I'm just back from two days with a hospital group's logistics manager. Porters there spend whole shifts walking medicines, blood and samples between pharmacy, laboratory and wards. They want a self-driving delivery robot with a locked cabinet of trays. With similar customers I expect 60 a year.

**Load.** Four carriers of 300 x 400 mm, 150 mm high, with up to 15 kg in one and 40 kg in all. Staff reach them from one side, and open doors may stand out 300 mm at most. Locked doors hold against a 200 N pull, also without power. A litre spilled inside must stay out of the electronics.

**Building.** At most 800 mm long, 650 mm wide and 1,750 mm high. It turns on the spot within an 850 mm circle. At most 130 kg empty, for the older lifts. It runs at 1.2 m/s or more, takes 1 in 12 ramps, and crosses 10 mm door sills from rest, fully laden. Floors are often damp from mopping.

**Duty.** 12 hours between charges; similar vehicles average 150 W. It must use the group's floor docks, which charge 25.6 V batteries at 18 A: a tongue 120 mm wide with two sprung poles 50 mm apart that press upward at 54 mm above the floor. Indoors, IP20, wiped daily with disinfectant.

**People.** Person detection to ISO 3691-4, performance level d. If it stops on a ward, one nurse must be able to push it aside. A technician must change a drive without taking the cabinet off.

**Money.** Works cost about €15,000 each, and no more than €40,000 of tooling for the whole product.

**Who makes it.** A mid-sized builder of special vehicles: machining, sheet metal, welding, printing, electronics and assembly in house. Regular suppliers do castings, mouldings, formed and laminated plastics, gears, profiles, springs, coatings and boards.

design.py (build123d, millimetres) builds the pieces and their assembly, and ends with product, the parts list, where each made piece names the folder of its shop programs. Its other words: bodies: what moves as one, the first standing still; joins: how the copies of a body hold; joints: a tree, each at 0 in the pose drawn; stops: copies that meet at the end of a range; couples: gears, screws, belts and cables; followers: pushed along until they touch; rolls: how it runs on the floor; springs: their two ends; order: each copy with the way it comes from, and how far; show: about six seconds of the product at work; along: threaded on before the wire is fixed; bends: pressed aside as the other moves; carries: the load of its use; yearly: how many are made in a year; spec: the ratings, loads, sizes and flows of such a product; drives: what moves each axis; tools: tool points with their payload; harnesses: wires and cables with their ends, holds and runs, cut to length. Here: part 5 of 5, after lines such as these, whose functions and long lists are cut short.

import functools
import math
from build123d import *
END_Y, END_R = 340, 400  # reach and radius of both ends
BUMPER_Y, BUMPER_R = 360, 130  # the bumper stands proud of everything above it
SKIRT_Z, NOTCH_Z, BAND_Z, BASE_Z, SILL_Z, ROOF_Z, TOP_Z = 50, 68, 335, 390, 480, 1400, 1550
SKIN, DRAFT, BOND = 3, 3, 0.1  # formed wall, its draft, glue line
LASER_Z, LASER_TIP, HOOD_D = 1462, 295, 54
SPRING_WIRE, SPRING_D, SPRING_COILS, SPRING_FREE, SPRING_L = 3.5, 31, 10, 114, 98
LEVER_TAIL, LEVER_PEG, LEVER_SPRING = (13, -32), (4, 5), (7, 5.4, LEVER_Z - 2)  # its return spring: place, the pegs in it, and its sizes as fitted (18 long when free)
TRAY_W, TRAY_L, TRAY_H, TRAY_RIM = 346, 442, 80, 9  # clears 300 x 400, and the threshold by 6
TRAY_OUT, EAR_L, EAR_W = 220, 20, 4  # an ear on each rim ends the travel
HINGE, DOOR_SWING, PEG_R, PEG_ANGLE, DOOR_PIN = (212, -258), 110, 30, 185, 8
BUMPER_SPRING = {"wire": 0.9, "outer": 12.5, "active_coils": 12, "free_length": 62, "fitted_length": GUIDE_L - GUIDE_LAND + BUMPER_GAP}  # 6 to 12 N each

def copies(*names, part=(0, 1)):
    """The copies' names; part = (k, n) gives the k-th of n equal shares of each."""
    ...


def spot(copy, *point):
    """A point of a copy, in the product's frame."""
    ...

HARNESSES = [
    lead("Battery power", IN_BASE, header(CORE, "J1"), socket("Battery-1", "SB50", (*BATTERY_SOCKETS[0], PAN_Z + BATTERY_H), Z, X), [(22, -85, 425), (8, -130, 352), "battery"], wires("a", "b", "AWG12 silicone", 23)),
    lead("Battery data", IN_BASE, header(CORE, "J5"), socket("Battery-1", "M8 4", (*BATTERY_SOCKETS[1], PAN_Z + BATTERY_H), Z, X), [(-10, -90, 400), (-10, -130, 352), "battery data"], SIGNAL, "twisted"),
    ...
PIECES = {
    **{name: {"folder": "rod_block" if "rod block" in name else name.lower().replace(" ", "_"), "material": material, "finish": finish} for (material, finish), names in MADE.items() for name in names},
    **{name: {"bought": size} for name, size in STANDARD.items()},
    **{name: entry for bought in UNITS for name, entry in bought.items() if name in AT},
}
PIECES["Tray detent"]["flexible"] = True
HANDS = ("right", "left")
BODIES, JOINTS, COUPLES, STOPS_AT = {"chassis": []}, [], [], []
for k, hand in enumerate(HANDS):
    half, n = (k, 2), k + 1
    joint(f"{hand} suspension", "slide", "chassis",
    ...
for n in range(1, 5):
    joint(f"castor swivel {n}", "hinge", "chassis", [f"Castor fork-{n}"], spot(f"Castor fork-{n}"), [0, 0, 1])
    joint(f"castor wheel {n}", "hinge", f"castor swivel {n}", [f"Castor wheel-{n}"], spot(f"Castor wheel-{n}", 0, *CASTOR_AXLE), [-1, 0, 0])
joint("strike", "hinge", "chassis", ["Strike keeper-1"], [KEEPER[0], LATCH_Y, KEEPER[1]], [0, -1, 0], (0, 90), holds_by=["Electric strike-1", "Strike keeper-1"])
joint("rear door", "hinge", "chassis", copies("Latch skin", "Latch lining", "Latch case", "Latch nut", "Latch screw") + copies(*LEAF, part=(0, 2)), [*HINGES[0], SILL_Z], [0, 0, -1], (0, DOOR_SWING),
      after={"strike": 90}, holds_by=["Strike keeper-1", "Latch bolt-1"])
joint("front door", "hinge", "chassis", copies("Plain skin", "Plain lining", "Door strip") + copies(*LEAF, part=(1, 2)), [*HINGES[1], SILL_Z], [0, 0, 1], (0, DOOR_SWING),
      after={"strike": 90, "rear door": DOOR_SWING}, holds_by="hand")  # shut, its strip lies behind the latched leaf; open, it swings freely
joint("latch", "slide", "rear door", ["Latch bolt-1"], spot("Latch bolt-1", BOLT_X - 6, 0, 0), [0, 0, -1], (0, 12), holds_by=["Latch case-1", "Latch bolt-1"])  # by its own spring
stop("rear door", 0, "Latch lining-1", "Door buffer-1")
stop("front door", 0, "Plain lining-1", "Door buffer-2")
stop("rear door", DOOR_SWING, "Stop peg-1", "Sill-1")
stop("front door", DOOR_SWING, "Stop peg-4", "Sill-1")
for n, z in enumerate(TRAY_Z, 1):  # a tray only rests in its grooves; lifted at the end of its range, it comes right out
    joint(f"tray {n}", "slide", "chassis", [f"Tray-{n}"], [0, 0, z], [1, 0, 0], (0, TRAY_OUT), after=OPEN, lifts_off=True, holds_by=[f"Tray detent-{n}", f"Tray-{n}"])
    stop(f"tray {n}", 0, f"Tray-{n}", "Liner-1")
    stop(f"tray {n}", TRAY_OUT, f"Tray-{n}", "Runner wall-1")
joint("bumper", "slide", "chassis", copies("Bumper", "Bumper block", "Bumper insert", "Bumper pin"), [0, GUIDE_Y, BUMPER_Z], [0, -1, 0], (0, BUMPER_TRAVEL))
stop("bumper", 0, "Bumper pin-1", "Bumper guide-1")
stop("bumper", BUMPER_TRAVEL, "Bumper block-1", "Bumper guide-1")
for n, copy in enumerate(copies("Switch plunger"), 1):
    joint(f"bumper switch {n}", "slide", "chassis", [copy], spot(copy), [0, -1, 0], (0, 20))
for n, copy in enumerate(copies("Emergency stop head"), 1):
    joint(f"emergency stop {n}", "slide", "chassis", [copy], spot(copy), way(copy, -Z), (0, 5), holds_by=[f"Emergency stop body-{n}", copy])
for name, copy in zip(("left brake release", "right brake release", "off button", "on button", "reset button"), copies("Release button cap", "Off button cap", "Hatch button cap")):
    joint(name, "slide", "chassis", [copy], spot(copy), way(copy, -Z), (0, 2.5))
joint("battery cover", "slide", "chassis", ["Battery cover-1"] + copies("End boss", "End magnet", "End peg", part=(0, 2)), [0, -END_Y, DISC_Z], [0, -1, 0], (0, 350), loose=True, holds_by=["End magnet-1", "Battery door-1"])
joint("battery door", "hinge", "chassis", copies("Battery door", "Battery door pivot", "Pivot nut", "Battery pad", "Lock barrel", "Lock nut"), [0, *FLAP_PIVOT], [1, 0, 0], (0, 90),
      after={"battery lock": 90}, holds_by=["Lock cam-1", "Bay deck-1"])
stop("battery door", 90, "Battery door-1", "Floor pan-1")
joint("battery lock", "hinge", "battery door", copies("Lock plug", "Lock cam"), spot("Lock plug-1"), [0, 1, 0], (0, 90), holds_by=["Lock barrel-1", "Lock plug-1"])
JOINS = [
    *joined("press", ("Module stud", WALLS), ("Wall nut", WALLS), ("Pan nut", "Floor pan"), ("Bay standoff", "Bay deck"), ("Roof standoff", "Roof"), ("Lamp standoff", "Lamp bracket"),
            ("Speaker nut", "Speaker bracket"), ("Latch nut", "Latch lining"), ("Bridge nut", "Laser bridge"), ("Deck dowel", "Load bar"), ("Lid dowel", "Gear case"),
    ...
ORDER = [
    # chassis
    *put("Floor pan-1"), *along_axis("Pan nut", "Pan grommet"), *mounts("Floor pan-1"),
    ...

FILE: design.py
product = {
    "name": "Hospital logistics delivery robot",
    "yearly": 60,
    "pieces": PIECES,
    "bodies": BODIES,
    "joins": JOINS,
    "joints": JOINTS,
    "stops": STOPS_AT,
    "couples": COUPLES,
    "followers": [{"joint": f"bumper switch {n}", "between": [f"Switch plunger-{n}", f"Bumper block-{(n + 1) // 2}"], "toward": -1} for n in range(1, 5)],
    "bends": [list(pair) for pair in zip(copies("Tray detent"), copies("Tray"))],
    "springs": [*[{"copy": copy, "from": [f"{HANDS[i // 2]} suspension", spot(copy)], "to": ["chassis", spot(copy, 0, 0, SPRING_L)]} for i, copy in enumerate(copies("Suspension spring"))],
                *[{"copy": copy, "from": [f"{hand} suspension", spot(copy)], "to": [f"{hand} brake lever", spot(copy, 0, 0, LEVER_SPRING[2])]} for hand, copy in zip(HANDS, copies("Return spring"))],
                *[{"copy": copy, "from": ["chassis", spot(copy)], "to": ["bumper", spot(copy, 0, 0, BUMPER_SPRING["fitted_length"])]} for copy in copies("Bumper spring")]],
    "rolls": {"along": [0, 1, 0], "wheels": [*[[f"{hand} wheel", f"Drive tyre-{n}"] for n, hand in enumerate(HANDS, 1)], *[[f"castor wheel {n}", f"Castor wheel-{n}"] for n in range(1, 5)]]},
    # 0.75 N m through 20 to 1 at 94 %; 1.35 m/s is 774 degrees a second
    "drives": [{"joint": f"{hand} wheel", "by": [f"Motor stator-{n}", f"Motor rotor-{n}"], "rated": 14, "peak": 28, "speed": 774, "brake": True} for n, hand in enumerate(HANDS, 1)],
    "tools": [{"on": copy, "at": spot(copy, 0, 0, SKIN - TRAY_H), "payload_kg": 10} for copy in copies("Tray")],  # 40 kg in all
    "carries": [{"on": [copy], "newtons": load} for copy, load in zip(copies("Tray"), (147, 147, 49, 49))],  # no more than 15 kg on a tray
    "harnesses": HARNESSES,
    "order": ORDER,
    "show": [
        {"light": True, "seconds": 0.3},
        {"move": {"roll": 900}, "seconds": 2},
        {"move": {"strike": 90}, "seconds": 0.2},
        {"move": {"rear door": DOOR_SWING}, "seconds": 0.8},
        {"move": {"front door": DOOR_SWING}, "seconds": 0.8},
        {"move": {"tray 3": TRAY_OUT, "tray 2": 120}, "seconds": 0.9},
        {"move": {"tray 3": 0, "tray 2": 0}, "seconds": 0.7},
        {"move": {"front door": 0}, "seconds": 0.6},
        {"move": {"rear door": 0}, "seconds": 0.6},
        {"move": {"strike": 0}, "seconds": 0.2},
    ],
    "spec": {"size": [2 * LASER_TIP, END_Y + BUMPER_Y, TOP_Z], "grams": 107000, "volts": 25.6, "watts": 150, "ip": 20, "run_hours": 12},
}
